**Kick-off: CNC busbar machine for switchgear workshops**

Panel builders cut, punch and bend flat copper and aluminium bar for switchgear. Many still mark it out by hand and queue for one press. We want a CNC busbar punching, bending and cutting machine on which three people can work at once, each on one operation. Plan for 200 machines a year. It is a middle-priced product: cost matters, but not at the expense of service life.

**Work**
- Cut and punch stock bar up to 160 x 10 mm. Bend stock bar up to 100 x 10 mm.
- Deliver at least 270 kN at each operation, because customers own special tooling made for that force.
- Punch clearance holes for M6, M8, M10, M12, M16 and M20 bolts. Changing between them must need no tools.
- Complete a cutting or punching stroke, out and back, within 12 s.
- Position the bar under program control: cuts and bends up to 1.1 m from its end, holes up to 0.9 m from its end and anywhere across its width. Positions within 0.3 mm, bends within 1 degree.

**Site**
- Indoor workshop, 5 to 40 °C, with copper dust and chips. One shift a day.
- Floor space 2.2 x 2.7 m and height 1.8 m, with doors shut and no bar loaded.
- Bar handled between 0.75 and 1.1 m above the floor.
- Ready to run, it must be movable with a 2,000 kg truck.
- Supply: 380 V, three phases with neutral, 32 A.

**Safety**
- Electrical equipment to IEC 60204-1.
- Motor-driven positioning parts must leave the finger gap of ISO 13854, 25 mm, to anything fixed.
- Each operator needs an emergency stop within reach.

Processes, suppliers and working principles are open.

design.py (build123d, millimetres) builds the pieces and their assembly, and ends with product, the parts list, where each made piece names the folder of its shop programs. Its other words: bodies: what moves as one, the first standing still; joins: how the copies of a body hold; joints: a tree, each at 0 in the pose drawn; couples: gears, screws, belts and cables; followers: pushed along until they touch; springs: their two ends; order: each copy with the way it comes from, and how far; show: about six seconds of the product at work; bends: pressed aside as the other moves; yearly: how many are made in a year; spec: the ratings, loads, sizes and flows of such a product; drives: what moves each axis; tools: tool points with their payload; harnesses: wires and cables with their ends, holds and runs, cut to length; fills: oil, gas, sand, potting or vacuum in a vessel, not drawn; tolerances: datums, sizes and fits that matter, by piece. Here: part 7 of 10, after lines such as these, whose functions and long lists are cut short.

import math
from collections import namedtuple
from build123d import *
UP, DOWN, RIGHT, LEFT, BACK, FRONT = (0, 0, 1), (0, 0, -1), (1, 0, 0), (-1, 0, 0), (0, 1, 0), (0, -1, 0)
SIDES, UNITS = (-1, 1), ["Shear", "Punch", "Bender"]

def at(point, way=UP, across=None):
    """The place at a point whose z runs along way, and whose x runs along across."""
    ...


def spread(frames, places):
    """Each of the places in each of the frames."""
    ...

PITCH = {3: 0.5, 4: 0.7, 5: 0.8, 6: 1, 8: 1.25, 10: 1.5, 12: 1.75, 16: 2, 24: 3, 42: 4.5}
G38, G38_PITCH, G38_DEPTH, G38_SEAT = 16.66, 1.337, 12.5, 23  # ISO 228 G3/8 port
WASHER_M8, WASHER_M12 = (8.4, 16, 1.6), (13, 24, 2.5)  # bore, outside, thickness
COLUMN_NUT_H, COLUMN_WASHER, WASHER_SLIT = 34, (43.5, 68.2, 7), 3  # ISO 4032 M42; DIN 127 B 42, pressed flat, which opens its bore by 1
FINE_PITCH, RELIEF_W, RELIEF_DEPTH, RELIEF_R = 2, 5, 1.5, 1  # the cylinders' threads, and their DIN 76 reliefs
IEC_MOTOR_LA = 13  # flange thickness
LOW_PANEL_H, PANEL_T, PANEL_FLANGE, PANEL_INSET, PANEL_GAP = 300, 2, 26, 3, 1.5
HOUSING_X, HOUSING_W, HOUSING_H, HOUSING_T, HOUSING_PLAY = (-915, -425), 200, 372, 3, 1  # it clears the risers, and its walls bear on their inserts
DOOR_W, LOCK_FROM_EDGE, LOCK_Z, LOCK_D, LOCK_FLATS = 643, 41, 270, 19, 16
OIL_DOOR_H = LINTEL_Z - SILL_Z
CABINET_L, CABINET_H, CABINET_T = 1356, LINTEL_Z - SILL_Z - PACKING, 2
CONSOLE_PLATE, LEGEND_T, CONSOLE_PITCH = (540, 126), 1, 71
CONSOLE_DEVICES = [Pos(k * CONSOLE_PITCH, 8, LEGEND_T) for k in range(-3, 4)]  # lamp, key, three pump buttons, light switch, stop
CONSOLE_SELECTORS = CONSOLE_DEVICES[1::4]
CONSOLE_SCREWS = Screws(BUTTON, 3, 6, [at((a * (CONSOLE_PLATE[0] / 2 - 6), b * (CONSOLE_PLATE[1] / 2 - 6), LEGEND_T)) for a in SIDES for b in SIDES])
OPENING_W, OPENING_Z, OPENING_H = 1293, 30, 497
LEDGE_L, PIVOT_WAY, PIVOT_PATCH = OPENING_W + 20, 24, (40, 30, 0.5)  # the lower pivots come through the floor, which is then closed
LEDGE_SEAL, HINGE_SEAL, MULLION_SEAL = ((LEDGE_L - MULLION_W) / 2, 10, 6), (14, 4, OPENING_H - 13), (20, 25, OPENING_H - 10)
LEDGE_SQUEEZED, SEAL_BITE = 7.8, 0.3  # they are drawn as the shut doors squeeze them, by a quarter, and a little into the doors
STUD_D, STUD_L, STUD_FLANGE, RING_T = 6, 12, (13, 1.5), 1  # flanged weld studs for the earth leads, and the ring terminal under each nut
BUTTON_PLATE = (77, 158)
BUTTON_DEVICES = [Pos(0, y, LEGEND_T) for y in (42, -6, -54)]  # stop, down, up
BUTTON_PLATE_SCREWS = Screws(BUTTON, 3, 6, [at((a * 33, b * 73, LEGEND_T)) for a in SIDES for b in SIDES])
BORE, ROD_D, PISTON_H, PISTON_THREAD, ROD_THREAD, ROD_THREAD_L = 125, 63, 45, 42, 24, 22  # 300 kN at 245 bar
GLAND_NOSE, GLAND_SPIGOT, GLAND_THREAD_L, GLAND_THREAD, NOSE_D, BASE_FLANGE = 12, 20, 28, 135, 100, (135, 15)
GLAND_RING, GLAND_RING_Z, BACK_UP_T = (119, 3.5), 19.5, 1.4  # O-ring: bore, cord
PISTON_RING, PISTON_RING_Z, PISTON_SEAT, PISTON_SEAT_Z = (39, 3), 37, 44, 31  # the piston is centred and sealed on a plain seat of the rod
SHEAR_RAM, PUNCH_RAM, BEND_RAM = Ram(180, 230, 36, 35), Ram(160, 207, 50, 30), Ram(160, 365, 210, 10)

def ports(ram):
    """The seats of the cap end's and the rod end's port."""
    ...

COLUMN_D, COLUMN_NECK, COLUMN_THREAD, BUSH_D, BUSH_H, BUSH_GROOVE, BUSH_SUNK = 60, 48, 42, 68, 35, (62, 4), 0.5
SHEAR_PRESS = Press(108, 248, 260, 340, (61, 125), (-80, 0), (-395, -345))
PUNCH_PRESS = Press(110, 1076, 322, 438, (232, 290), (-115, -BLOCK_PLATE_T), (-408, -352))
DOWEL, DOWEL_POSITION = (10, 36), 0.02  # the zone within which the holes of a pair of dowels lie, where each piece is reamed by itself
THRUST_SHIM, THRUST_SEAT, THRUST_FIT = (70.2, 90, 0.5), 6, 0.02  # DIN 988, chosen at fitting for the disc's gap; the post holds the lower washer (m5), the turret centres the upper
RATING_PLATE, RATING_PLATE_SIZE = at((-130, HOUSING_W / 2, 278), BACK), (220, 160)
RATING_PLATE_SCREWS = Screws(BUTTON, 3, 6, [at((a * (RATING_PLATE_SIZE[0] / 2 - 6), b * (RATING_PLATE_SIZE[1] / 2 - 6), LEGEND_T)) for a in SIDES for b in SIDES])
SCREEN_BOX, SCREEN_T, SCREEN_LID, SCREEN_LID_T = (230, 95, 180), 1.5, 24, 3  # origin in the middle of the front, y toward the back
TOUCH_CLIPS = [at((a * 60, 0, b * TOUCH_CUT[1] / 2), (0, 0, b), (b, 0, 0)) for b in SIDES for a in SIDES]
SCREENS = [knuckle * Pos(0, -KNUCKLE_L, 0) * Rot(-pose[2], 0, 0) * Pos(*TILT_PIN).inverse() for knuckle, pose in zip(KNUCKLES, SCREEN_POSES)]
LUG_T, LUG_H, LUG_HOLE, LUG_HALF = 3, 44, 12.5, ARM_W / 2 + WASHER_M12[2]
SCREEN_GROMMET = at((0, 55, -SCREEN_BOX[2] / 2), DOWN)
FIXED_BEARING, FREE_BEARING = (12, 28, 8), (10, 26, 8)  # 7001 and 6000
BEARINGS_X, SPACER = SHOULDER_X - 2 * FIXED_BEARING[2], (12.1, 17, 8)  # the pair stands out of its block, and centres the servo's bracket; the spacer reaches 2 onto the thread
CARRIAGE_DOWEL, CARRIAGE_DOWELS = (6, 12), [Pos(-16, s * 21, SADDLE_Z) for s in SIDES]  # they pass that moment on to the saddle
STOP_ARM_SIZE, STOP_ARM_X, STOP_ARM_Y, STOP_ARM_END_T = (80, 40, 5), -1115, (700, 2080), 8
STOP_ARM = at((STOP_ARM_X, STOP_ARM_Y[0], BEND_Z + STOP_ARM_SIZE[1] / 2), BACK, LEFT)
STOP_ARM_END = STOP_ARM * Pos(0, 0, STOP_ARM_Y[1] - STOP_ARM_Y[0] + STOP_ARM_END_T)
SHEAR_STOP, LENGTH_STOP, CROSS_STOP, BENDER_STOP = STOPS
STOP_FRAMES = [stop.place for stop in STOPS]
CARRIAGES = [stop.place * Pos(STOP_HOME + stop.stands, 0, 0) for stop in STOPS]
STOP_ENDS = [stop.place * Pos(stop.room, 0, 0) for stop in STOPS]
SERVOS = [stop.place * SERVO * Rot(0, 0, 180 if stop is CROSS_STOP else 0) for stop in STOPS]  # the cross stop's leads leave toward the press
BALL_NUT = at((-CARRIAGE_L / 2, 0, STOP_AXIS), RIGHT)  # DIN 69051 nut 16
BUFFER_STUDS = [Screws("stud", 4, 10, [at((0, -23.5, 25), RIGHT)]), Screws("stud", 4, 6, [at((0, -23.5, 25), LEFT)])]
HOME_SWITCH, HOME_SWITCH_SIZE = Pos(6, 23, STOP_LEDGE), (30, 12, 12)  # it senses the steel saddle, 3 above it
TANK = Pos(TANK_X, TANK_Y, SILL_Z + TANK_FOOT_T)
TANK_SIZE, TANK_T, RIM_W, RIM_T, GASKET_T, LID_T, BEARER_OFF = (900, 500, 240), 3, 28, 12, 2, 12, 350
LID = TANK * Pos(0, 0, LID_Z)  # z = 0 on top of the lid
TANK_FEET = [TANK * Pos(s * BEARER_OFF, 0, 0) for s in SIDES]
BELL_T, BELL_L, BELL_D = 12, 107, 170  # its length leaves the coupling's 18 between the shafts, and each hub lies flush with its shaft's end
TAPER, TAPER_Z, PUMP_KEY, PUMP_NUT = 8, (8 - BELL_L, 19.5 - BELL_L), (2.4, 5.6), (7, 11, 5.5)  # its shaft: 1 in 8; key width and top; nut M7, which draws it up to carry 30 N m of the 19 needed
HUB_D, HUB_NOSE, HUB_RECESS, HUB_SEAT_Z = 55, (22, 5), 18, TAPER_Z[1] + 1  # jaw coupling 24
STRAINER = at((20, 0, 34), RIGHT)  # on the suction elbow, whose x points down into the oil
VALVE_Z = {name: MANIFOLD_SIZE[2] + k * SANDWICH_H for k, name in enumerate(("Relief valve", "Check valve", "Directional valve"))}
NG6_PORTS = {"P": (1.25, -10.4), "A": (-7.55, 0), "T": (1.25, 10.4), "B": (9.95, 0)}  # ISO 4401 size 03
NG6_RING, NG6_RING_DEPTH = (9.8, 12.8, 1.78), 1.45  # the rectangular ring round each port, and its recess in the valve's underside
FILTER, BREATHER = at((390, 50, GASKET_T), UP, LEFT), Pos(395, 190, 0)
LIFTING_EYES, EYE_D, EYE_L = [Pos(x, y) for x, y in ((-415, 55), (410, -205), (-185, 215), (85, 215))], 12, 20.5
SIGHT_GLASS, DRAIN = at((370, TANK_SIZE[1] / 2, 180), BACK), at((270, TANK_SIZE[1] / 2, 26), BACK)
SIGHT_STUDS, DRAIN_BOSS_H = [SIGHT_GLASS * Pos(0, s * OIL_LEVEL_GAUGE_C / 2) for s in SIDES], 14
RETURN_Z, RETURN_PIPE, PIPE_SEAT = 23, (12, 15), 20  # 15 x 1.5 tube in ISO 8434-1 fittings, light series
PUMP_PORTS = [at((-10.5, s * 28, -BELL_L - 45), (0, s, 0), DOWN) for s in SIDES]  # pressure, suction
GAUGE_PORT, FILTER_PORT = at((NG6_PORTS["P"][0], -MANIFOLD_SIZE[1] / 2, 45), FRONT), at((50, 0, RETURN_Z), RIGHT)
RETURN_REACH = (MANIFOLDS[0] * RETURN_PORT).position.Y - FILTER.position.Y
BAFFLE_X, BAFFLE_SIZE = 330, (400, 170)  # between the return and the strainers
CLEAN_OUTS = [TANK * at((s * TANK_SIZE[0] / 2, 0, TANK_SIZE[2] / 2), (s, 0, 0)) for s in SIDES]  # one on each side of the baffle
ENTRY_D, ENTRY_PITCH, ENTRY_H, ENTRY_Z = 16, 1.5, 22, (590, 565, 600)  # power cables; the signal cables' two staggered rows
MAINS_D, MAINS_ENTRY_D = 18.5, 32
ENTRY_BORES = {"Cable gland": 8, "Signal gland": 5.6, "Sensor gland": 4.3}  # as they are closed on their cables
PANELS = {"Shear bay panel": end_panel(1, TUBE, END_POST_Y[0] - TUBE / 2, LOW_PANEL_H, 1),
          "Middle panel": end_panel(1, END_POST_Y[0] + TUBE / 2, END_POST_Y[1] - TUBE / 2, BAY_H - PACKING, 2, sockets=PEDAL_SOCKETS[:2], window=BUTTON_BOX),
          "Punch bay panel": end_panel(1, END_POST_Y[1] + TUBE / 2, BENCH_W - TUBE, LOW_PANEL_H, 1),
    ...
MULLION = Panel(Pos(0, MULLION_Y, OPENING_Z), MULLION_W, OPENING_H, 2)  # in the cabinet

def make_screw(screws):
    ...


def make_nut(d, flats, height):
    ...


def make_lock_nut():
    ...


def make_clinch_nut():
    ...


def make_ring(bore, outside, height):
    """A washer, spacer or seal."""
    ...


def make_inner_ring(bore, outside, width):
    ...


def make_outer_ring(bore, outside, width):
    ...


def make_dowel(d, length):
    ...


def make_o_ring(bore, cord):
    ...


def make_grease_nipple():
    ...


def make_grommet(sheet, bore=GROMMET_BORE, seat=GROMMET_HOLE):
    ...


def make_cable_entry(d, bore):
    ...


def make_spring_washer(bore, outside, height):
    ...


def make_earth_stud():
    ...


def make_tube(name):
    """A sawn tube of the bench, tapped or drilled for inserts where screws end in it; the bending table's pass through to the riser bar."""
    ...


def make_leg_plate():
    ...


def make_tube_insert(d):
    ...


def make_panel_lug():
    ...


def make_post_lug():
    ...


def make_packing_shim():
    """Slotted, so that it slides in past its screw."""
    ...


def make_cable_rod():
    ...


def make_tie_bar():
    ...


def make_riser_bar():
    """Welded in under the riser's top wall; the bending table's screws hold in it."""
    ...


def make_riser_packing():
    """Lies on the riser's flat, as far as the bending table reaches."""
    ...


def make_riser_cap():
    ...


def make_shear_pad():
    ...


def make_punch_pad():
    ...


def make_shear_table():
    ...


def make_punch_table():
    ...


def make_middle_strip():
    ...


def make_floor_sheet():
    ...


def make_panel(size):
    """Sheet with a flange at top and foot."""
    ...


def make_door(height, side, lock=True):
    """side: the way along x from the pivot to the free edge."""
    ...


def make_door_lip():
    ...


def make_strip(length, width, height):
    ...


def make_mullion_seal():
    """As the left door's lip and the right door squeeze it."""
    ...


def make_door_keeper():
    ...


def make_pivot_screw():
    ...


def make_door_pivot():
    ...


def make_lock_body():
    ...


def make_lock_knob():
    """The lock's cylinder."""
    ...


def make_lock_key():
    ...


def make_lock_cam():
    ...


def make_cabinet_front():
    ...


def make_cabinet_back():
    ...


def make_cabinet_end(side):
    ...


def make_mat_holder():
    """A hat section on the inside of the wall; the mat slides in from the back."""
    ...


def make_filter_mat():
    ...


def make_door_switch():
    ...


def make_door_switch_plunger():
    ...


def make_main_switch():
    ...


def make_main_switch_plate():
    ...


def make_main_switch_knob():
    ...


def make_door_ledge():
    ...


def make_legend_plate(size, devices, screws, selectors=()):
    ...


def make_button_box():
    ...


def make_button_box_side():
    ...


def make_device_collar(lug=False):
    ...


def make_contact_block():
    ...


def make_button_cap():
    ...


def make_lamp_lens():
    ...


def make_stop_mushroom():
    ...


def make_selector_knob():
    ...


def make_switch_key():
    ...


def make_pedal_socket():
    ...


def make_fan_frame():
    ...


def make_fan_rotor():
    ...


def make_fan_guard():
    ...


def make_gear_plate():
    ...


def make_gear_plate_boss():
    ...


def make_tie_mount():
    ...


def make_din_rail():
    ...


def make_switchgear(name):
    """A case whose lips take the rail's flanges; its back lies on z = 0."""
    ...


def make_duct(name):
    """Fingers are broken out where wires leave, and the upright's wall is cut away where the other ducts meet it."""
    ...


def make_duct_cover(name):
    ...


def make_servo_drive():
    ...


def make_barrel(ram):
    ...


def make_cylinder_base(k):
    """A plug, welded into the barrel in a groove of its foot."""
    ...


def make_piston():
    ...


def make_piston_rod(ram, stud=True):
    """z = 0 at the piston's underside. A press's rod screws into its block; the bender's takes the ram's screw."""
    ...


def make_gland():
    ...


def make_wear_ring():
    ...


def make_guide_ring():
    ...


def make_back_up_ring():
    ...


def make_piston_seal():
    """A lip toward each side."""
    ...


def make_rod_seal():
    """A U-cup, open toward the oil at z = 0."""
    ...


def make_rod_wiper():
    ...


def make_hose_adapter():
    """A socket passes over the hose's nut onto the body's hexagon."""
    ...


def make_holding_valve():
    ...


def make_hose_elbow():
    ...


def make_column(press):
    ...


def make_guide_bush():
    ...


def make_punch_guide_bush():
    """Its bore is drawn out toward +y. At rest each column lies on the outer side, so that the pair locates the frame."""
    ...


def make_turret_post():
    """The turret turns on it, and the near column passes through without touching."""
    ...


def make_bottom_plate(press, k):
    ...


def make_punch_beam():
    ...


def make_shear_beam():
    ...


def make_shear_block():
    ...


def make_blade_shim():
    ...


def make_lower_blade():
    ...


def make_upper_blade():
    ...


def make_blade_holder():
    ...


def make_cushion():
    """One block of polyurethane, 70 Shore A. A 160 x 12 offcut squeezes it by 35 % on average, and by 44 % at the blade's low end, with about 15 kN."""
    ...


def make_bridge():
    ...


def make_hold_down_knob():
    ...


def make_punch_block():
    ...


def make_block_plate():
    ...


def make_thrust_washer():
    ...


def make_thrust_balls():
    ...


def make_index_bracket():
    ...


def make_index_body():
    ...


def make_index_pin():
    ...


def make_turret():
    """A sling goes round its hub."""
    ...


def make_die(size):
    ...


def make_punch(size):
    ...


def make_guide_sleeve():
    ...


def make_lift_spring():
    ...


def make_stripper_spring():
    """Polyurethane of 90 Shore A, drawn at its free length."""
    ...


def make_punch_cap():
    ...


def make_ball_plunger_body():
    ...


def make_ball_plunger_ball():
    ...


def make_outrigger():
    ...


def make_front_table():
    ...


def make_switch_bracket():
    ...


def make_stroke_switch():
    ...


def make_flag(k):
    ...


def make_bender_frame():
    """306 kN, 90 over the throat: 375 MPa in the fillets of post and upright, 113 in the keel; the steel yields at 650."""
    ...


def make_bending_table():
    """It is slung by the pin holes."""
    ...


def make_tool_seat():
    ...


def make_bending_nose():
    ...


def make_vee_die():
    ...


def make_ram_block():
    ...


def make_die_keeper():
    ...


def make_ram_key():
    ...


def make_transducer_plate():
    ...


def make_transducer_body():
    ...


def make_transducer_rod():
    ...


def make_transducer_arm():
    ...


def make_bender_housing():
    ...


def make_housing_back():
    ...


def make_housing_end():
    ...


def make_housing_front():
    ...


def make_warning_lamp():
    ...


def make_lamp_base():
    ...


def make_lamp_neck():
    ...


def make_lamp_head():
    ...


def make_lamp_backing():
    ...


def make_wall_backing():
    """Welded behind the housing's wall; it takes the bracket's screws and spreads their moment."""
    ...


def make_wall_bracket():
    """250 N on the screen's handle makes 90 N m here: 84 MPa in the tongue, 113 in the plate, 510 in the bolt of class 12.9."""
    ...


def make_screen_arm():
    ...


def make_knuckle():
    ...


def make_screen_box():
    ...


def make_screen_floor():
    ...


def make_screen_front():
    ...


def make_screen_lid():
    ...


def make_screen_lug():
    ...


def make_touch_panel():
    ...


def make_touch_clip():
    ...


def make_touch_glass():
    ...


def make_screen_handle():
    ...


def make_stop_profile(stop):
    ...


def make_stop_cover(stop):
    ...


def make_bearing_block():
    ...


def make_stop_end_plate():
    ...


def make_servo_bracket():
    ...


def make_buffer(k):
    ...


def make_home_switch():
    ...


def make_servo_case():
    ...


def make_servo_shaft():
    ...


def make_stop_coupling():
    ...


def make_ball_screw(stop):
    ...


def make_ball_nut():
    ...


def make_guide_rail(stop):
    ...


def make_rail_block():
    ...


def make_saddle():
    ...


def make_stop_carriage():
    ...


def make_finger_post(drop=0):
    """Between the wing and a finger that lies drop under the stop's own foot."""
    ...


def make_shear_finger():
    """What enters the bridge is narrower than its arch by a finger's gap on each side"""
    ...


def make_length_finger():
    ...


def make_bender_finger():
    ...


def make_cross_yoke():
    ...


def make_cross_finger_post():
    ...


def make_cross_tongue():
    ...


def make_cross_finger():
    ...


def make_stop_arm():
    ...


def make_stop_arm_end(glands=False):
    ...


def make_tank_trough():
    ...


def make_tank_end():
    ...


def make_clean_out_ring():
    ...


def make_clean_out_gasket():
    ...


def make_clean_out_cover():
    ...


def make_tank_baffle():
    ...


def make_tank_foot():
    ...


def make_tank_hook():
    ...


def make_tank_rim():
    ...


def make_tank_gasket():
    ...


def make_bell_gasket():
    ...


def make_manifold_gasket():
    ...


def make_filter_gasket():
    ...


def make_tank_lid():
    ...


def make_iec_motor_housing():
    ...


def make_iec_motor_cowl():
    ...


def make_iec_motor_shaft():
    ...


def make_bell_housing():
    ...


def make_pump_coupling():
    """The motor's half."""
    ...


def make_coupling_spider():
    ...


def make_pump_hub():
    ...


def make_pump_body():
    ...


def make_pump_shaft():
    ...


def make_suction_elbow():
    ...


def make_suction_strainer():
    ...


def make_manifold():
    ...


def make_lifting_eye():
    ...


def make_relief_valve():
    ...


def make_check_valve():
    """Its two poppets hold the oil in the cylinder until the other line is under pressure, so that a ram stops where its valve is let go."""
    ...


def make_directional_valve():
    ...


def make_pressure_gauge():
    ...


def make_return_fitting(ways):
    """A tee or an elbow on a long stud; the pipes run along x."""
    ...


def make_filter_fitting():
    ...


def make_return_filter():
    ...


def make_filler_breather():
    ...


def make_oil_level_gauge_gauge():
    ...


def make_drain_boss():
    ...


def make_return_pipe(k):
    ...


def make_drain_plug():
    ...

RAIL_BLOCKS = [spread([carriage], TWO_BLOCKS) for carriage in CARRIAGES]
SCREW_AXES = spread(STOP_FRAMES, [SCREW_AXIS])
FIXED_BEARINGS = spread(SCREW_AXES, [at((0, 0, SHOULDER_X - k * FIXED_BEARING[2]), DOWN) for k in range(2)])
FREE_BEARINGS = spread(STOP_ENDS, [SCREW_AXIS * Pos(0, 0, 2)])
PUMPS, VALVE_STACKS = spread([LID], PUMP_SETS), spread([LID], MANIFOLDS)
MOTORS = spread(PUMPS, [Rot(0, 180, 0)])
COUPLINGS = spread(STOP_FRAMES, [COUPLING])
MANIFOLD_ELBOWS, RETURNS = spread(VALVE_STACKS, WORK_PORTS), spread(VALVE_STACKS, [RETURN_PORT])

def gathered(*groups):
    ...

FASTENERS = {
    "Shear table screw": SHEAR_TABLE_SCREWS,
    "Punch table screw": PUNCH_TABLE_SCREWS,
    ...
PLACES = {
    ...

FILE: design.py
    "Screen lug": spread(SCREENS, [Pos(s * (LUG_HALF + LUG_T / 2), 0) for s in SIDES]),
    "Touch panel": SCREENS,
    "Touch panel glass": SCREENS,
    "Touch panel clip": spread(SCREENS, TOUCH_CLIPS),
    "Screen handle": SCREENS,
    "Screen grommet": spread(SCREENS, [SCREEN_GROMMET]),
    # servo stops
    "Long stop profile": STOP_FRAMES[::3],
    "Middle stop profile": STOP_FRAMES[1:2],
    "Short stop profile": STOP_FRAMES[2:3],
    "Long stop cover": STOP_FRAMES[::3],
    "Middle stop cover": STOP_FRAMES[1:2],
    "Short stop cover": STOP_FRAMES[2:3],
    "Long guide rail": STOP_FRAMES[::3],
    "Middle guide rail": STOP_FRAMES[1:2],
    "Short guide rail": STOP_FRAMES[2:3],
    "Long rail block": RAIL_BLOCKS[0] + RAIL_BLOCKS[3],
    "Middle rail block": RAIL_BLOCKS[1],
    "Short rail block": RAIL_BLOCKS[2],
    "Long ball screw": SCREW_AXES[::3],
    "Middle ball screw": SCREW_AXES[1:2],
    "Short ball screw": SCREW_AXES[2:3],
    "Long ball nut": spread(CARRIAGES[::3], [BALL_NUT]),
    "Middle ball nut": spread(CARRIAGES[1:2], [BALL_NUT]),
    "Short ball nut": spread(CARRIAGES[2:3], [BALL_NUT]),
    "Long saddle": CARRIAGES,
    "Carriage dowel": spread(CARRIAGES, CARRIAGE_DOWELS),
    "Stop carriage": CARRIAGES,
    "Bearing block": STOP_FRAMES,
    "Servo bracket": STOP_FRAMES,
    "Stop end plate": STOP_ENDS,
    "Fixed bearing inner ring": FIXED_BEARINGS,
    "Fixed bearing outer ring": FIXED_BEARINGS,
    "Free bearing inner ring": FREE_BEARINGS,
    "Free bearing outer ring": FREE_BEARINGS,
    "Bearing spacer": spread(SCREW_AXES, [at((0, 0, BEARINGS_X), DOWN)]),
    "Bearing nut": spread(SCREW_AXES, [at((0, 0, BEARINGS_X - SPACER[2]), DOWN)]),
    "Home buffer": spread(STOP_FRAMES, BUFFER_STUDS[0].places),
    "End buffer": spread(STOP_ENDS, BUFFER_STUDS[1].places),
    "Home switch": spread(STOP_FRAMES, [HOME_SWITCH]),
    "Stop coupling": COUPLINGS,
    "Servo motor case": SERVOS,
    "Servo motor shaft": SERVOS,
    "Finger post": [CARRIAGES[0] * Rot(0, 0, 180), CARRIAGES[1]],
    "Tall finger post": [CARRIAGES[3] * Rot(0, 0, 180)],
    "Cross stop yoke": CARRIAGES[2:3],
    "Cross finger post": CARRIAGES[2:3],
    "Right stop plate": CARRIAGES[:1],
    "Left stop plate": CARRIAGES[1:2],
    "Bender stop plate": [CARRIAGES[3] * Pos(0, 0, -STOP_ARM_SIZE[1])],
    "Cross stop plate": CARRIAGES[2:3],
    "Cross stop tongue": CARRIAGES[2:3],
    "Stop arm": [STOP_ARM],
    "Stop arm cap": [STOP_ARM],
    "Stop arm gland plate": [STOP_ARM_END],
    # power unit
    "Tank trough": [TANK],
    "Tank end": [TANK * Pos(s * (TANK_SIZE[0] - TANK_T) / 2, 0) for s in SIDES],
    "Tank baffle": [TANK * Pos(BAFFLE_X, 0, TANK_T)],
    "Tank foot": TANK_FEET,
    "Tank hook": TANK_FEET,
    "Tank rim": [LID],
    "Tank gasket": [LID],
    "Tank lid": [LID],
    "Bell gasket": PUMPS,
    "Manifold gasket": VALVE_STACKS,
    "Filter gasket": [LID * FILTER],
    "Drain boss": [TANK * DRAIN],
    "Drain plug": [TANK * DRAIN * Pos(0, 0, DRAIN_BOSS_H)],
    "Clean-out ring": CLEAN_OUTS,
    "Clean-out gasket": CLEAN_OUTS,
    "Clean-out cover": CLEAN_OUTS,
    "Sight glass": [TANK * SIGHT_GLASS],
    "Sight glass nut": spread(spread([TANK], SIGHT_STUDS), [at((0, 0, -TANK_T), DOWN)]),
    "Filler breather": [LID * BREATHER],
    "Lifting eye": spread([LID], LIFTING_EYES),
    "Return filter": [LID * FILTER],
    "Pump motor case": MOTORS,
    "Pump motor cowl": MOTORS,
    "Pump motor shaft": MOTORS,
    "Motor nut": [bolt * at((0, 0, -LID_T - GASKET_T - BELL_T - IEC_MOTOR_LA), DOWN) for bolt in FASTENERS["Motor bolt"].places],
    "Bell housing": PUMPS,

    "Pump coupling": PUMPS,
    "Coupling spider": PUMPS,
    "Pump hub": PUMPS,
    "Pump shaft nut": spread(PUMPS, [Pos(0, 0, HUB_SEAT_Z)]),
    "Gear pump body": PUMPS,
    "Gear pump shaft": PUMPS,
    "Suction elbow": spread(PUMPS, PUMP_PORTS[1:]),
    "Suction strainer": spread(PUMPS, [PUMP_PORTS[1] * STRAINER]),
    "Manifold": VALVE_STACKS,
    "Return tee": RETURNS[:2],
    "Return elbow": RETURNS[2:],
    "Filter fitting": [LID * FILTER * FILTER_PORT],
    "Return pipe": spread(RETURNS[::2], [at((-PIPE_SEAT, 0, RETURN_REACH), LEFT)]),
    "Filter pipe": [RETURNS[1] * at((-PIPE_SEAT, 0, RETURN_REACH), LEFT)],
    **{name: spread(VALVE_STACKS, [Pos(0, 0, z)]) for name, z in VALVE_Z.items()},
    "Valve seal": [stack * Pos(*spot, z + (NG6_RING_DEPTH - NG6_RING[2]) / 2) for z in VALVE_Z.values() for stack in VALVE_STACKS for spot in NG6_PORTS.values()],
    "Pressure gauge": spread(VALVE_STACKS, [GAUGE_PORT]),
}
SHARED = {  # one standard part serves in several places
    "Table screw": ["Shear table screw", "Punch table screw"],
    "Sheet screw": ["Strip screw", "Service panel screw", "Floor sheet screw", "Mullion screw", "Panel screw", "Switch bracket screw"],
    "Button screw M3x6": ["Button plate screw", "Console screw", "Rating plate screw", "Screen lid screw", "Socket screw"],
    "Button screw M4x8": ["Mounting rail screw", "Duct screw", "Button box screw", "Tongue screw"],
    "Cap screw M3x12": ["Long rail screw", "Middle rail screw", "Short rail screw", "Home switch screw"],
    "Cap screw M4x12": ["Drive screw", "Transducer screw", "Transducer rod screw", "Main switch screw"],
    "Cap screw M4x20": ["End plate screw", "Lamp screw"],
    "Cap screw M4x35": ["Carriage screw", "Door switch screw"],
    "Cap screw M5x16": ["Long stop screw", "Middle stop screw", "Short stop screw", "Servo screw", "Flag screw"],
    "Cap screw M5x55": ["Stop plate screw", "Cross plate screw"],
    "Cap screw M6x20": ["Filter screw", "Transducer plate screw"],
    "Cap screw M6x12": ["Gear plate screw", "Earth screw", "Handle screw"],
    "Cap screw M8x16": ["Cabinet floor screw", "Cabinet roof screw", "Clean-out screw"],
    "Cap screw M8x20": ["Tank foot screw", "Die keeper screw"],
    "Cap screw M8x25": ["Tank lid screw", "Rear post screw", "Lower blade screw"],
    "Cap screw M10x35": ["Bending table screw", "Index bracket screw"],
    "Cap screw M12x40": ["Ear screw", "Bender frame screw"],
    "Cap screw M16x70": ["Ram screw", "Key screw"],
    "Sunk screw M6x25": ["Front table screw", "Wall bracket screw"],
    "Set screw M6x12": ["Piston lock screw", "Motor hub screw"],
    "Dowel 10x36": ["Ear dowel", "Cylinder dowel"],
    "Washer M12": ["Ear washer", "Blade washer", "Adjusting washer"],
    "Thin nut M12x1": ["Switch nut", "Bearing nut"],
    "Swivel washer": ["Swing washer", "Turn washer", "Tilt washer"],
    "Swivel nut": ["Swing nut", "Turn nut", "Tilt nut"],
}
FASTENERS |= {name: gathered(*[FASTENERS[use] for use in uses]) for name, uses in SHARED.items() if uses[0] in FASTENERS}
PLACES |= {name: [place for use in uses for place in PLACES[use]] for name, uses in SHARED.items()}
COPIES = {name: [f"{name}-{n + 1}" for n in range(len(places))] for name, places in PLACES.items()}
COPIES |= {use: [next(copies) for _ in PLACES[use]] for name, uses in SHARED.items() for copies in [iter(COPIES[name])] for use in uses}


def placed(name, shape):
    return [place * shape for place in PLACES[name]]


def tubes(name):
    return placed(name, make_tube(name))


def fasteners(name):
    return placed(name, make_screw(FASTENERS[name]))


if __name__ == "__main__":
    assembly = Compound(children=[
        *tubes("Leg"),  # Leg
        *tubes("Front top rail"),  # Front top rail
        *tubes("Front sill"),  # Front sill
        *tubes("Rear top rail"),  # Rear top rail
        *tubes("Rear sill"),  # Rear sill
        *tubes("Right sill"),  # Right sill
        *tubes("Left sill"),  # Left sill
        *tubes("Shear top rail"),  # Shear top rail
        *tubes("Turret rail"),  # Turret rail
        *tubes("Punch top rail"),  # Punch top rail
        *tubes("Shear under rail"),  # Shear under rail
        *tubes("Punch under rail"),  # Punch under rail
        *tubes("Left front rail"),  # Left front rail
        *tubes("Left rear rail"),  # Left rear rail
        *tubes("Shear post"),  # Shear post
        *tubes("Punch post"),  # Punch post
        *tubes("Left post"),  # Left post
        *tubes("Rear post"),  # Rear post
        *tubes("Inner rail"),  # Inner rail
        *tubes("Tank bearer"),  # Tank bearer
        *tubes("Front riser"),  # Front riser
        *tubes("Rear riser"),  # Rear riser
        *placed("Leg plate", make_leg_plate()),  # Leg plate
        *placed("Riser bar", make_riser_bar()),  # Riser bar
        *placed("Riser packing", make_riser_packing()),  # Riser packing
        *placed("Riser cap", make_riser_cap()),  # Riser cap
        *placed("Panel lug", make_panel_lug()),  # Panel lug
        *placed("Post lug", make_post_lug()),  # Post lug
        *placed("Packing shim", make_packing_shim()),  # Packing shim
        *placed("Tube insert M8", make_tube_insert(8)),  # Tube insert M8
        *placed("Tube insert M6", make_tube_insert(6)),  # Tube insert M6
        *placed("Cable rod", make_cable_rod()),  # Cable rod
        *placed("Tie bar", make_tie_bar()),  # Tie bar
        *placed("Shear pad", make_shear_pad()),  # Shear pad
        *placed("Punch pad", make_punch_pad()),  # Punch pad
        *placed("Shear table", make_shear_table()),  # Shear table
        *placed("Punch table", make_punch_table()),  # Punch table
        *placed("Middle strip", make_middle_strip()),  # Middle strip
        *placed("Floor sheet", make_floor_sheet()),  # Floor sheet
        *placed("Shear bay panel", make_panel(PANELS["Shear bay panel"])),  # Shear bay panel
        *placed("Punch bay panel", make_panel(PANELS["Punch bay panel"])),  # Punch bay panel
        *placed("Middle panel", make_panel(PANELS["Middle panel"])),  # Middle panel
        *placed("Left front panel", make_panel(PANELS["Left front panel"])),  # Left front panel
        *placed("Left middle panel", make_panel(PANELS["Left middle panel"])),  # Left middle panel
        *placed("Left rear panel", make_panel(PANELS["Left rear panel"])),  # Left rear panel
        *placed("Rear panel", make_panel(PANELS["Rear panel"])),  # Rear panel
        *placed("Button box", make_button_box()),  # Button box
        *placed("Button box side", make_button_box_side()),  # Button box side
        *placed("Button box nut", make_clinch_nut()),  # Button box nut
        *placed("Button plate", make_legend_plate(BUTTON_PLATE, BUTTON_DEVICES, BUTTON_PLATE_SCREWS)),  # Button plate
        *placed("Button box grommet", make_grommet(PANEL_T)),  # Button box grommet
        *placed("Pedal socket", make_pedal_socket()),  # Pedal socket
        *placed("Cable gland", make_cable_entry(ENTRY_D, ENTRY_BORES["Cable gland"])),  # Cable gland
        *placed("Signal gland", make_cable_entry(ENTRY_D, ENTRY_BORES["Signal gland"])),  # Signal gland
        *placed("Sensor gland", make_cable_entry(ENTRY_D, ENTRY_BORES["Sensor gland"])),  # Sensor gland
        *placed("Cable gland nut", make_nut(ENTRY_D, 22, 5)),  # Cable gland nut
        *placed("Mains gland", make_cable_entry(MAINS_ENTRY_D, MAINS_D)),  # Mains gland
        *placed("Mains gland nut", make_nut(MAINS_ENTRY_D, 41, 6)),  # Mains gland nut
        *placed("Left door", make_door(OPENING_H, 1, lock=False)),  # Left door
        *placed("Right door", make_door(OPENING_H, -1)),  # Right door
        *placed("Oil door", make_door(OIL_DOOR_H, 1)),  # Oil door
        *placed("Door lip", make_door_lip()),  # Door lip
        *placed("Door keeper", make_door_keeper()),  # Door keeper
        *placed("Door pivot", make_door_pivot()),  # Door pivot
        *placed("Pivot screw", make_pivot_screw()),  # Pivot screw
        *placed("Door washer", make_ring(*WASHER_M8)),  # Door washer
        *placed("Lock body", make_lock_body()),  # Lock body
        *placed("Lock knob", make_lock_knob()),  # Lock knob
        *placed("Lock key", make_lock_key()),  # Lock key
        *placed("Lock cam", make_lock_cam()),  # Lock cam
        *placed("Lock nut", make_nut(LOCK_D, 24, 4)),  # Lock nut
        *placed("Cabinet front", make_cabinet_front()),  # Cabinet front
        *placed("Cabinet back", make_cabinet_back()),  # Cabinet back
        *placed("Cabinet left end", make_cabinet_end(-1)),  # Cabinet left end
        *placed("Cabinet right end", make_cabinet_end(1)),  # Cabinet right end
        *placed("Door ledge", make_door_ledge()),  # Door ledge
        *placed("Mullion", make_panel(MULLION)),  # Mullion
        *placed("Ledge seal", make_strip(LEDGE_SEAL[0], LEDGE_SQUEEZED, LEDGE_SEAL[2])),  # Ledge seal
        *placed("Hinge seal", make_strip(*HINGE_SEAL)),  # Hinge seal
        *placed("Mullion seal", make_mullion_seal()),  # Mullion seal
        *placed("Pivot patch", make_strip(*PIVOT_PATCH)),  # Pivot patch
        *placed("Console plate", make_legend_plate(CONSOLE_PLATE, CONSOLE_DEVICES, CONSOLE_SCREWS, CONSOLE_SELECTORS)),  # Console plate
        *placed("Power lamp collar", make_device_collar()),  # Power lamp collar
        *placed("Power lamp lens", make_lamp_lens()),  # Power lamp lens
        *placed("Key switch collar", make_device_collar(lug=True)),  # Key switch collar
        *placed("Key switch key", make_switch_key()),  # Key switch key
        *placed("Push button collar", make_device_collar()),  # Push button collar
        *placed("Push button cap", make_button_cap()),  # Push button cap
        *placed("Light switch collar", make_device_collar(lug=True)),  # Light switch collar
        *placed("Light switch knob", make_selector_knob()),  # Light switch knob
        *placed("Emergency stop collar", make_device_collar()),  # Emergency stop collar
        *placed("Emergency stop button", make_stop_mushroom()),  # Emergency stop button
        *placed("Lamp block", make_contact_block()),  # Lamp block
        *placed("Contact block", make_contact_block()),  # Contact block
        *placed("Stop contact block", make_contact_block()),  # Stop contact block
        *placed("Fan frame", make_fan_frame()),  # Fan frame
        *placed("Fan rotor", make_fan_rotor()),  # Fan rotor
        *placed("Fan guard", make_fan_guard()),  # Fan guard
        *placed("Fan nut", make_nut(4, 7, 3.2)),  # Fan nut
        *placed("Gear plate boss", make_gear_plate_boss()),  # Gear plate boss
        *placed("Gear plate", make_gear_plate()),  # Gear plate
        *placed("Mounting rail", make_din_rail()),  # Mounting rail
        *placed("Tie mount", make_tie_mount()),  # Tie mount
        *placed("Mat holder", make_mat_holder()),  # Mat holder
        *placed("Filter mat", make_filter_mat()),  # Filter mat
        *placed("Door switch", make_door_switch()),  # Door switch
        *placed("Door switch plunger", make_door_switch_plunger()),  # Door switch plunger
        *placed("Mains grommet", make_grommet(CABINET_T, MAINS_D, MAINS_ENTRY_D)),  # Mains grommet
        *placed("Main switch", make_main_switch()),  # Main switch
        *placed("Main switch plate", make_main_switch_plate()),  # Main switch plate
        *placed("Main switch knob", make_main_switch_knob()),  # Main switch knob
        *placed("Earth stud", make_earth_stud()),  # Earth stud
        *placed("Earth nut", make_nut(STUD_D, 10, 5.2)),  # Earth nut
        *placed("Lower duct", make_duct("Lower duct")),  # Lower duct
        *placed("Lower duct cover", make_duct_cover("Lower duct")),  # Lower duct cover
        *placed("Middle duct", make_duct("Middle duct")),  # Middle duct
        *placed("Middle duct cover", make_duct_cover("Middle duct")),  # Middle duct cover
        *placed("Upper duct", make_duct("Upper duct")),  # Upper duct
        *placed("Upper duct cover", make_duct_cover("Upper duct")),  # Upper duct cover
        *placed("Drive duct", make_duct("Drive duct")),  # Drive duct
        *placed("Drive duct cover", make_duct_cover("Drive duct")),  # Drive duct cover
        *placed("Upright duct", make_duct("Upright duct")),  # Upright duct
        *placed("Upright duct cover", make_duct_cover("Upright duct")),  # Upright duct cover
        *placed("Main isolator", make_switchgear("Main isolator")),  # Main isolator
        *placed("Shunt release", make_switchgear("Shunt release")),  # Shunt release
        *placed("Fuse terminal row", make_switchgear("Fuse terminal row")),  # Fuse terminal row
        *placed("Pump breaker", make_switchgear("Pump breaker")),  # Pump breaker
        *placed("Control breaker", make_switchgear("Control breaker")),  # Control breaker
        *placed("Power supply", make_switchgear("Power supply")),  # Power supply
        *placed("Controller", make_switchgear("Controller")),  # Controller
        *placed("Extension module", make_switchgear("Extension module")),  # Extension module
        *placed("Contactor", make_switchgear("Contactor")),  # Contactor
        *placed("Overload relay", make_switchgear("Overload relay")),  # Overload relay
        *placed("Safety relay", make_switchgear("Safety relay")),  # Safety relay
        *placed("Power terminal row", make_switchgear("Power terminal row")),  # Power terminal row
        *placed("Earth terminal row", make_switchgear("Earth terminal row")),  # Earth terminal row
        *placed("Signal terminal row", make_switchgear("Signal terminal row")),  # Signal terminal row
        *placed("Rail end clip", make_switchgear("Rail end clip")),  # Rail end clip
        *placed("Servo drive", make_servo_drive()),  # Servo drive
        *placed("Shear barrel", make_barrel(SHEAR_RAM)),  # Shear barrel
        *placed("Punch barrel", make_barrel(PUNCH_RAM)),  # Punch barrel
        *placed("Bender barrel", make_barrel(BEND_RAM)),  # Bender barrel
        *placed("Shear cylinder base", make_cylinder_base(0)),  # Shear cylinder base
        *placed("Punch cylinder base", make_cylinder_base(1)),  # Punch cylinder base
        *placed("Bender cylinder base", make_cylinder_base(2)),  # Bender cylinder base
        *placed("Shear piston rod", make_piston_rod(SHEAR_RAM)),  # Shear piston rod
        *placed("Punch piston rod", make_piston_rod(PUNCH_RAM)),  # Punch piston rod
        *placed("Bender piston rod", make_piston_rod(BEND_RAM, stud=False)),  # Bender piston rod
        *placed("Piston", make_piston()),  # Piston
        *placed("Gland", make_gland()),  # Gland
        *placed("Piston seal", make_piston_seal()),  # Piston seal
        *placed("Rod seal", make_rod_seal()),  # Rod seal
        *placed("Rod wiper", make_rod_wiper()),  # Rod wiper
        *placed("Gland O-ring", make_o_ring(*GLAND_RING)),  # Gland O-ring
        *placed("Back-up ring", make_back_up_ring()),  # Back-up ring
        *placed("Guide ring", make_guide_ring()),  # Guide ring
        *placed("Wear ring", make_wear_ring()),  # Wear ring
        *placed("Piston O-ring", make_o_ring(*PISTON_RING)),  # Piston O-ring
        *placed("Holding valve", make_holding_valve()),  # Holding valve
        *placed("Hose adapter", make_hose_adapter()),  # Hose adapter
        *placed("Hose elbow", make_hose_elbow()),  # Hose elbow
        *placed("Shear block", make_shear_block()),  # Shear block
        *placed("Punch block", make_punch_block()),  # Punch block
        *placed("Shear beam", make_shear_beam()),  # Shear beam
        *placed("Punch beam", make_punch_beam()),  # Punch beam
        *placed("Shear bottom plate", make_bottom_plate(SHEAR_PRESS, 0)),  # Shear bottom plate
        *placed("Punch bottom plate", make_bottom_plate(PUNCH_PRESS, 1)),  # Punch bottom plate
        *placed("Shear column", make_column(SHEAR_PRESS)),  # Shear column
        *placed("Punch column", make_column(PUNCH_PRESS)),  # Punch column
        *placed("Guide bush", make_guide_bush()),  # Guide bush
        *placed("Punch guide bush", make_punch_guide_bush()),  # Punch guide bush
        *placed("Turret post", make_turret_post()),  # Turret post
        *placed("Thrust shim", make_ring(*THRUST_SHIM)),  # Thrust shim
        *placed("Column washer", make_spring_washer(*COLUMN_WASHER)),  # Column washer
        *placed("Column nut", make_nut(COLUMN_THREAD, 65, COLUMN_NUT_H)),  # Column nut
        *placed("Grease nipple", make_grease_nipple()),  # Grease nipple
        *placed("Dowel 10x36", make_dowel(*DOWEL)),  # Dowel 10x36
        *placed("Lower blade", make_lower_blade()),  # Lower blade
        *placed("Blade shim", make_blade_shim()),  # Blade shim
        *placed("Upper blade", make_upper_blade()),  # Upper blade
        *placed("Blade holder", make_blade_holder()),  # Blade holder
        *placed("Adjusting nut", make_nut(12, 18, 6)),  # Adjusting nut
        *placed("Cushion", make_cushion()),  # Cushion
        *placed("Hold-down bridge", make_bridge()),  # Hold-down bridge
        *placed("Hold-down screw", make_hold_down_knob()),  # Hold-down screw
        *placed("Turret", make_turret()),  # Turret
        *placed("Punch 13 mm", make_punch(13)),  # Punch 13 mm
        *placed("Die 13 mm", make_die(13)),  # Die 13 mm
        *placed("Punch 11 mm", make_punch(11)),  # Punch 11 mm
        *placed("Die 11 mm", make_die(11)),  # Die 11 mm
        *placed("Punch 9 mm", make_punch(9)),  # Punch 9 mm
        *placed("Die 9 mm", make_die(9)),  # Die 9 mm
        *placed("Punch 7 mm", make_punch(7)),  # Punch 7 mm
        *placed("Die 7 mm", make_die(7)),  # Die 7 mm
        *placed("Punch 21 mm", make_punch(21)),  # Punch 21 mm
        *placed("Die 21 mm", make_die(21)),  # Die 21 mm
        *placed("Punch 17 mm", make_punch(17)),  # Punch 17 mm
        *placed("Die 17 mm", make_die(17)),  # Die 17 mm
        *placed("Guide sleeve", make_guide_sleeve()),  # Guide sleeve
        *placed("Lift spring", make_lift_spring()),  # Lift spring
        *placed("Stripper spring", make_stripper_spring()),  # Stripper spring
        *placed("Punch cap", make_punch_cap()),  # Punch cap
        *placed("Detent body", make_ball_plunger_body()),  # Detent body
        *placed("Detent ball", make_ball_plunger_ball()),  # Detent ball
        *placed("Thrust bearing washer", make_thrust_washer()),  # Thrust bearing washer
        *placed("Thrust bearing balls", make_thrust_balls()),  # Thrust bearing balls
        *placed("Index bracket", make_index_bracket()),  # Index bracket
        *placed("Index plunger body", make_index_body()),  # Index plunger body
        *placed("Index plunger pin", make_index_pin()),  # Index plunger pin
        *placed("Block plate", make_block_plate()),  # Block plate
        *placed("Outrigger", make_outrigger()),  # Outrigger
        *placed("Front table", make_front_table()),  # Front table
        *placed("Switch bracket", make_switch_bracket()),  # Switch bracket
        *placed("Stroke switch", make_stroke_switch()),  # Stroke switch
        *placed("Shear flag", make_flag(0)),  # Shear flag
        *placed("Punch flag", make_flag(1)),  # Punch flag
        *placed("Bender frame", make_bender_frame()),  # Bender frame
        *placed("Bending table", make_bending_table()),  # Bending table
        *placed("Tool seat", make_tool_seat()),  # Tool seat
        *placed("Bending nose", make_bending_nose()),  # Bending nose
        *placed("Vee die", make_vee_die()),  # Vee die
        *placed("Ram block", make_ram_block()),  # Ram block
        *placed("Die keeper", make_die_keeper()),  # Die keeper
        *placed("Ram key", make_ram_key()),  # Ram key
        *placed("Transducer plate", make_transducer_plate()),  # Transducer plate
        *placed("Transducer arm", make_transducer_arm()),  # Transducer arm
        *placed("Transducer body", make_transducer_body()),  # Transducer body
        *placed("Transducer rod", make_transducer_rod()),  # Transducer rod
        *placed("Bender housing", make_bender_housing()),  # Bender housing
        *placed("Housing back", make_housing_back()),  # Housing back
        *placed("Housing end", make_housing_end()),  # Housing end
        *placed("Housing front", make_housing_front()),  # Housing front
        *placed("Rating plate", make_legend_plate(RATING_PLATE_SIZE, [], RATING_PLATE_SCREWS)),  # Rating plate
        *placed("Housing grommet", make_grommet(HOUSING_T)),  # Housing grommet
        *placed("Warning lamp", make_warning_lamp()),  # Warning lamp
        *placed("Warning lamp nut", make_nut(22, 27, 5)),  # Warning lamp nut
        *placed("Work lamp base", make_lamp_base()),  # Work lamp base
        *placed("Work lamp neck", make_lamp_neck()),  # Work lamp neck
        *placed("Work lamp head", make_lamp_head()),  # Work lamp head
        *placed("Lamp backing", make_lamp_backing()),  # Lamp backing
        *placed("Wall backing", make_wall_backing()),  # Wall backing
        *placed("Wall bracket", make_wall_bracket()),  # Wall bracket
        *placed("Screen arm", make_screen_arm()),  # Screen arm
        *placed("Knuckle", make_knuckle()),  # Knuckle
        *placed("Swivel washer", make_ring(*WASHER_M12)),  # Swivel washer
        *placed("Swivel nut", make_lock_nut()),  # Swivel nut
        *placed("Screen box", make_screen_box()),  # Screen box
        *placed("Screen floor", make_screen_floor()),  # Screen floor
        *placed("Screen front", make_screen_front()),  # Screen front
        *placed("Screen lid", make_screen_lid()),  # Screen lid
        *placed("Screen lug", make_screen_lug()),  # Screen lug
        *placed("Touch panel", make_touch_panel()),  # Touch panel
        *placed("Touch panel glass", make_touch_glass()),  # Touch panel glass
        *placed("Touch panel clip", make_touch_clip()),  # Touch panel clip
        *placed("Screen handle", make_screen_handle()),  # Screen handle
        *placed("Screen grommet", make_grommet(SCREEN_T)),  # Screen grommet
        *placed("Long stop profile", make_stop_profile(SHEAR_STOP)),  # Long stop profile
        *placed("Middle stop profile", make_stop_profile(LENGTH_STOP)),  # Middle stop profile
        *placed("Short stop profile", make_stop_profile(CROSS_STOP)),  # Short stop profile
        *placed("Long stop cover", make_stop_cover(SHEAR_STOP)),  # Long stop cover
        *placed("Middle stop cover", make_stop_cover(LENGTH_STOP)),  # Middle stop cover
        *placed("Short stop cover", make_stop_cover(CROSS_STOP)),  # Short stop cover
        *placed("Long guide rail", make_guide_rail(SHEAR_STOP)),  # Long guide rail
        *placed("Middle guide rail", make_guide_rail(LENGTH_STOP)),  # Middle guide rail
        *placed("Short guide rail", make_guide_rail(CROSS_STOP)),  # Short guide rail
        *placed("Long rail block", make_rail_block()),  # Long rail block
        *placed("Middle rail block", make_rail_block()),  # Middle rail block
        *placed("Short rail block", make_rail_block()),  # Short rail block
        *placed("Long ball screw", make_ball_screw(SHEAR_STOP)),  # Long ball screw
        *placed("Middle ball screw", make_ball_screw(LENGTH_STOP)),  # Middle ball screw
        *placed("Short ball screw", make_ball_screw(CROSS_STOP)),  # Short ball screw
        *placed("Long ball nut", make_ball_nut()),  # Long ball nut
        *placed("Middle ball nut", make_ball_nut()),  # Middle ball nut
        *placed("Short ball nut", make_ball_nut()),  # Short ball nut
        *placed("Long saddle", make_saddle()),  # Long saddle
        *placed("Carriage dowel", make_dowel(*CARRIAGE_DOWEL)),  # Carriage dowel
        *placed("Stop carriage", make_stop_carriage()),  # Stop carriage
        *placed("Bearing block", make_bearing_block()),  # Bearing block
        *placed("Servo bracket", make_servo_bracket()),  # Servo bracket
        *placed("Stop end plate", make_stop_end_plate()),  # Stop end plate
        *placed("Fixed bearing inner ring", make_inner_ring(*FIXED_BEARING)),  # Fixed bearing inner ring
        *placed("Fixed bearing outer ring", make_outer_ring(*FIXED_BEARING)),  # Fixed bearing outer ring
        *placed("Free bearing inner ring", make_inner_ring(*FREE_BEARING)),  # Free bearing inner ring
        *placed("Free bearing outer ring", make_outer_ring(*FREE_BEARING)),  # Free bearing outer ring
        *placed("Bearing spacer", make_ring(*SPACER)),  # Bearing spacer
        *placed("Home buffer", make_buffer(0)),  # Home buffer
        *placed("End buffer", make_buffer(1)),  # End buffer
        *placed("Home switch", make_home_switch()),  # Home switch
        *placed("Stop coupling", make_stop_coupling()),  # Stop coupling
        *placed("Servo motor case", make_servo_case()),  # Servo motor case
        *placed("Servo motor shaft", make_servo_shaft()),  # Servo motor shaft
        *placed("Finger post", make_finger_post()),  # Finger post
        *placed("Tall finger post", make_finger_post(STOP_ARM_SIZE[1])),  # Tall finger post
        *placed("Cross stop yoke", make_cross_yoke()),  # Cross stop yoke
        *placed("Cross finger post", make_cross_finger_post()),  # Cross finger post
        *placed("Right stop plate", make_shear_finger()),  # Right stop plate
        *placed("Left stop plate", make_length_finger()),  # Left stop plate
        *placed("Bender stop plate", make_bender_finger()),  # Bender stop plate
        *placed("Cross stop plate", make_cross_finger()),  # Cross stop plate
        *placed("Cross stop tongue", make_cross_tongue()),  # Cross stop tongue
        *placed("Stop arm", make_stop_arm()),  # Stop arm
        *placed("Stop arm cap", make_stop_arm_end()),  # Stop arm cap
        *placed("Stop arm gland plate", make_stop_arm_end(glands=True)),  # Stop arm gland plate
        *placed("Tank trough", make_tank_trough()),  # Tank trough
        *placed("Tank end", make_tank_end()),  # Tank end
        *placed("Tank baffle", make_tank_baffle()),  # Tank baffle
        *placed("Tank foot", make_tank_foot()),  # Tank foot
        *placed("Tank hook", make_tank_hook()),  # Tank hook
        *placed("Tank rim", make_tank_rim()),  # Tank rim
        *placed("Tank gasket", make_tank_gasket()),  # Tank gasket
        *placed("Tank lid", make_tank_lid()),  # Tank lid
        *placed("Bell gasket", make_bell_gasket()),  # Bell gasket
        *placed("Manifold gasket", make_manifold_gasket()),  # Manifold gasket
        *placed("Filter gasket", make_filter_gasket()),  # Filter gasket
        *placed("Drain boss", make_drain_boss()),  # Drain boss
        *placed("Drain plug", make_drain_plug()),  # Drain plug
        *placed("Clean-out ring", make_clean_out_ring()),  # Clean-out ring
        *placed("Clean-out gasket", make_clean_out_gasket()),  # Clean-out gasket
        *placed("Clean-out cover", make_clean_out_cover()),  # Clean-out cover
        *placed("Sight glass", make_oil_level_gauge_gauge()),  # Sight glass
        *placed("Sight glass nut", make_nut(10, 16, 8.4)),  # Sight glass nut
        *placed("Filler breather", make_filler_breather()),  # Filler breather
        *placed("Lifting eye", make_lifting_eye()),  # Lifting eye
        *placed("Return filter", make_return_filter()),  # Return filter
        *placed("Pump motor case", make_iec_motor_housing()),  # Pump motor case
        *placed("Pump motor cowl", make_iec_motor_cowl()),  # Pump motor cowl
        *placed("Pump motor shaft", make_iec_motor_shaft()),  # Pump motor shaft
        *placed("Motor nut", make_lock_nut()),  # Motor nut
        *placed("Bell housing", make_bell_housing()),  # Bell housing
        *placed("Pump coupling", make_pump_coupling()),  # Pump coupling
        *placed("Coupling spider", make_coupling_spider()),  # Coupling spider
        *placed("Pump hub", make_pump_hub()),  # Pump hub
        *placed("Pump shaft nut", make_nut(*PUMP_NUT)),  # Pump shaft nut
        *placed("Gear pump body", make_pump_body()),  # Gear pump body
        *placed("Gear pump shaft", make_pump_shaft()),  # Gear pump shaft
        *placed("Suction elbow", make_suction_elbow()),  # Suction elbow
        *placed("Suction strainer", make_suction_strainer()),  # Suction strainer
        *placed("Manifold", make_manifold()),  # Manifold
        *placed("Return tee", make_return_fitting((LEFT, RIGHT))),  # Return tee
        *placed("Return elbow", make_return_fitting((LEFT,))),  # Return elbow
        *placed("Filter fitting", make_filter_fitting()),  # Filter fitting
        *placed("Return pipe", make_return_pipe(0)),  # Return pipe
        *placed("Filter pipe", make_return_pipe(1)),  # Filter pipe
        *placed("Relief valve", make_relief_valve()),  # Relief valve
        *placed("Check valve", make_check_valve()),  # Check valve
        *placed("Valve seal", make_ring(*NG6_RING)),  # Valve seal
        *placed("Directional valve", make_directional_valve()),  # Directional valve
        *placed("Pressure gauge", make_pressure_gauge()),  # Pressure gauge
        *fasteners("Table screw"),  # Table screw
        *fasteners("Sheet screw"),  # Sheet screw
        *fasteners("Fan screw"),  # Fan screw
        *fasteners("Cylinder screw"),  # Cylinder screw
        *fasteners("Grease plug"),  # Grease plug
        *fasteners("Holder screw"),  # Holder screw
        *fasteners("Blade end screw"),  # Blade end screw
        *fasteners("Blade screw"),  # Blade screw
        *fasteners("Adjusting screw"),  # Adjusting screw
        *fasteners("Bridge screw"),  # Bridge screw
        *fasteners("Punch cap screw"),  # Punch cap screw
        *fasteners("Die screw"),  # Die screw
        *fasteners("Outrigger screw"),  # Outrigger screw
        *fasteners("Seat screw"),  # Seat screw
        *fasteners("Upright screw"),  # Upright screw
        *fasteners("Block plate screw"),  # Block plate screw
        *fasteners("Transducer arm screw"),  # Transducer arm screw
        *fasteners("Housing screw"),  # Housing screw
        *fasteners("Swing bolt"),  # Swing bolt
        *fasteners("Turn bolt"),  # Turn bolt
        *fasteners("Tilt bolt"),  # Tilt bolt
        *fasteners("Saddle screw"),  # Saddle screw
        *fasteners("Coupling screw"),  # Coupling screw
        *fasteners("Bearing block screw"),  # Bearing block screw
        *fasteners("Nut flange screw"),  # Nut flange screw
        *fasteners("Cross yoke screw"),  # Cross yoke screw
        *fasteners("Tall post screw"),  # Tall post screw
        *fasteners("Stop arm screw"),  # Stop arm screw
        *fasteners("Motor bolt"),  # Motor bolt
        *fasteners("Pump screw"),  # Pump screw
        *fasteners("Manifold screw"),  # Manifold screw
        *fasteners("Valve screw"),  # Valve screw
        *fasteners("Button screw M3x6"),  # Button screw M3x6
        *fasteners("Button screw M4x8"),  # Button screw M4x8
        *fasteners("Cap screw M3x12"),  # Cap screw M3x12
        *fasteners("Cap screw M4x12"),  # Cap screw M4x12
        *fasteners("Cap screw M4x35"),  # Cap screw M4x35
        *fasteners("Cap screw M5x16"),  # Cap screw M5x16
        *fasteners("Cap screw M6x12"),  # Cap screw M6x12
        *fasteners("Cap screw M4x20"),  # Cap screw M4x20
        *fasteners("Cap screw M5x55"),  # Cap screw M5x55
        *fasteners("Cap screw M6x20"),  # Cap screw M6x20
        *fasteners("Cap screw M8x16"),  # Cap screw M8x16
        *fasteners("Cap screw M8x20"),  # Cap screw M8x20
        *fasteners("Cap screw M8x25"),  # Cap screw M8x25
        *fasteners("Cap screw M10x35"),  # Cap screw M10x35
        *fasteners("Cap screw M12x40"),  # Cap screw M12x40
        *fasteners("Cap screw M16x70"),  # Cap screw M16x70
        *fasteners("Sunk screw M6x25"),  # Sunk screw M6x25
        *fasteners("Set screw M6x12"),  # Set screw M6x12

        *placed("Washer M12", make_ring(*WASHER_M12)),  # Washer M12
        *placed("Thin nut M12x1", make_nut(12, 18, 6)),  # Thin nut M12x1
    ])


# ================================================================ the product
# The 42CrMo4 of columns, crossheads and bender frame, and the turret's casting, come quenched and tempered, and yield at 650
S235, S355, SHEET, C45, ALLOY, D2 = "mild steel S235", "structural steel S355", "steel DC01", "steel C45", "alloy steel 42CrMo4", "tool steel D2"
ALUMINIUM, PROFILE, CASE = "aluminium 6061-T6", "aluminium 6063-T6", ("PA6-GF30 V0", "light grey plastic")
WHITE, BLUE, RED, GREY, YELLOW = "#e4e7ea paint", "#0552cc paint", "#d41c22 paint", "dark grey paint", "#e4d422 plastic"
BLACK, BROWNED, OILED = "blackened steel", "#4d3a36 blackened steel", "#707074 steel"
LOCK, CABINET_FAN = "quarter-turn cabinet lock with cylinder, key and plate 30 x 85", "shaded-pole fan motor with rotor, frame 120 x 120 x 25, 230 V 16 W"
POWER_LAMP, KEY_SWITCH, PUSH_BUTTON = "signal lamp 22 mm, red, 24 V", "key switch head 22 mm, two positions", "push button head 22 mm, green"
SELECTOR, STOP_BUTTON = "selector switch head 22 mm, two positions", "emergency stop head 22 mm, mushroom 40, twist release"
PADLOCK_HANDLE, INTERLOCK = "red and yellow padlock handle 64 x 64, for four screws", "door interlock switch with sprung plunger, stroke 8, one break contact, 24 V 3 A"
PLUNGER, TRANSDUCER = "ball plunger M16 x 33, socket, steel, light spring of 25 to 55 N, with thread lock", "rod-type linear encoder, 225 stroke, 0.01 mm, 24 V"
THRUST, INDEX_PLUNGER = "thrust ball bearing 51114, 70 x 95 x 18", "index plunger M20x1.5, pin 12, travel 12, with rest position and PNP sensor 24 V"
WORK_LAMP, TOUCH = "gooseneck LED machine lamp, 720 long, 24 V 5 W", "touch screen unit 7 inch, cut-out 186 x 134, 24 V 6 W"
ANGULAR, SERVO_MOTOR = "angular contact bearing 7001, 12 x 28 x 8", "AC servo motor 60 flange with encoder, 0.2 kW, 3000 rpm"
PUMP_MOTOR, GEAR_PUMP = "IEC induction motor 112M B5, 4 kW, 1440 rpm, 380 V in delta", "gear pump 4.2 cm3 with threaded G3/8 ports, group 1 flange and 1:8 taper shaft, 250 bar"


def point(place, *offset):
    return list((place * Pos(*offset or (0, 0, 0))).position)


def way_of(place, way=UP):
    return [round(b - a, 6) + 0.0 for a, b in zip(point(place), point(place, *way))]


def male(d, pitch, z0, z1, place=Location()):
    return {"male": True, "d": d, "pitch": pitch, "from": point(place, 0, 0, z0), "to": point(place, 0, 0, z1)}


def female(*sizes):
    return {**male(*sizes), "male": False}


def screw_threads(screws, grip):
    return [female(screws.d, PITCH[screws.d], -grip, -screws.length - PITCH[screws.d], place) for place in screws.places]


def port_threads(places):
    return [female(G38, G38_PITCH, -G38_DEPTH, 0, place) for place in places]


def barrel_threads(ram):
    return [female(GLAND_THREAD, FINE_PITCH, ram.length - GLAND_THREAD_L + RELIEF_W, ram.length), *port_threads(ports(ram))]


def rod_seat(press):
    return female(ROD_THREAD, FINE_PITCH, press.block[0], press.block[0] + ROD_THREAD_L)
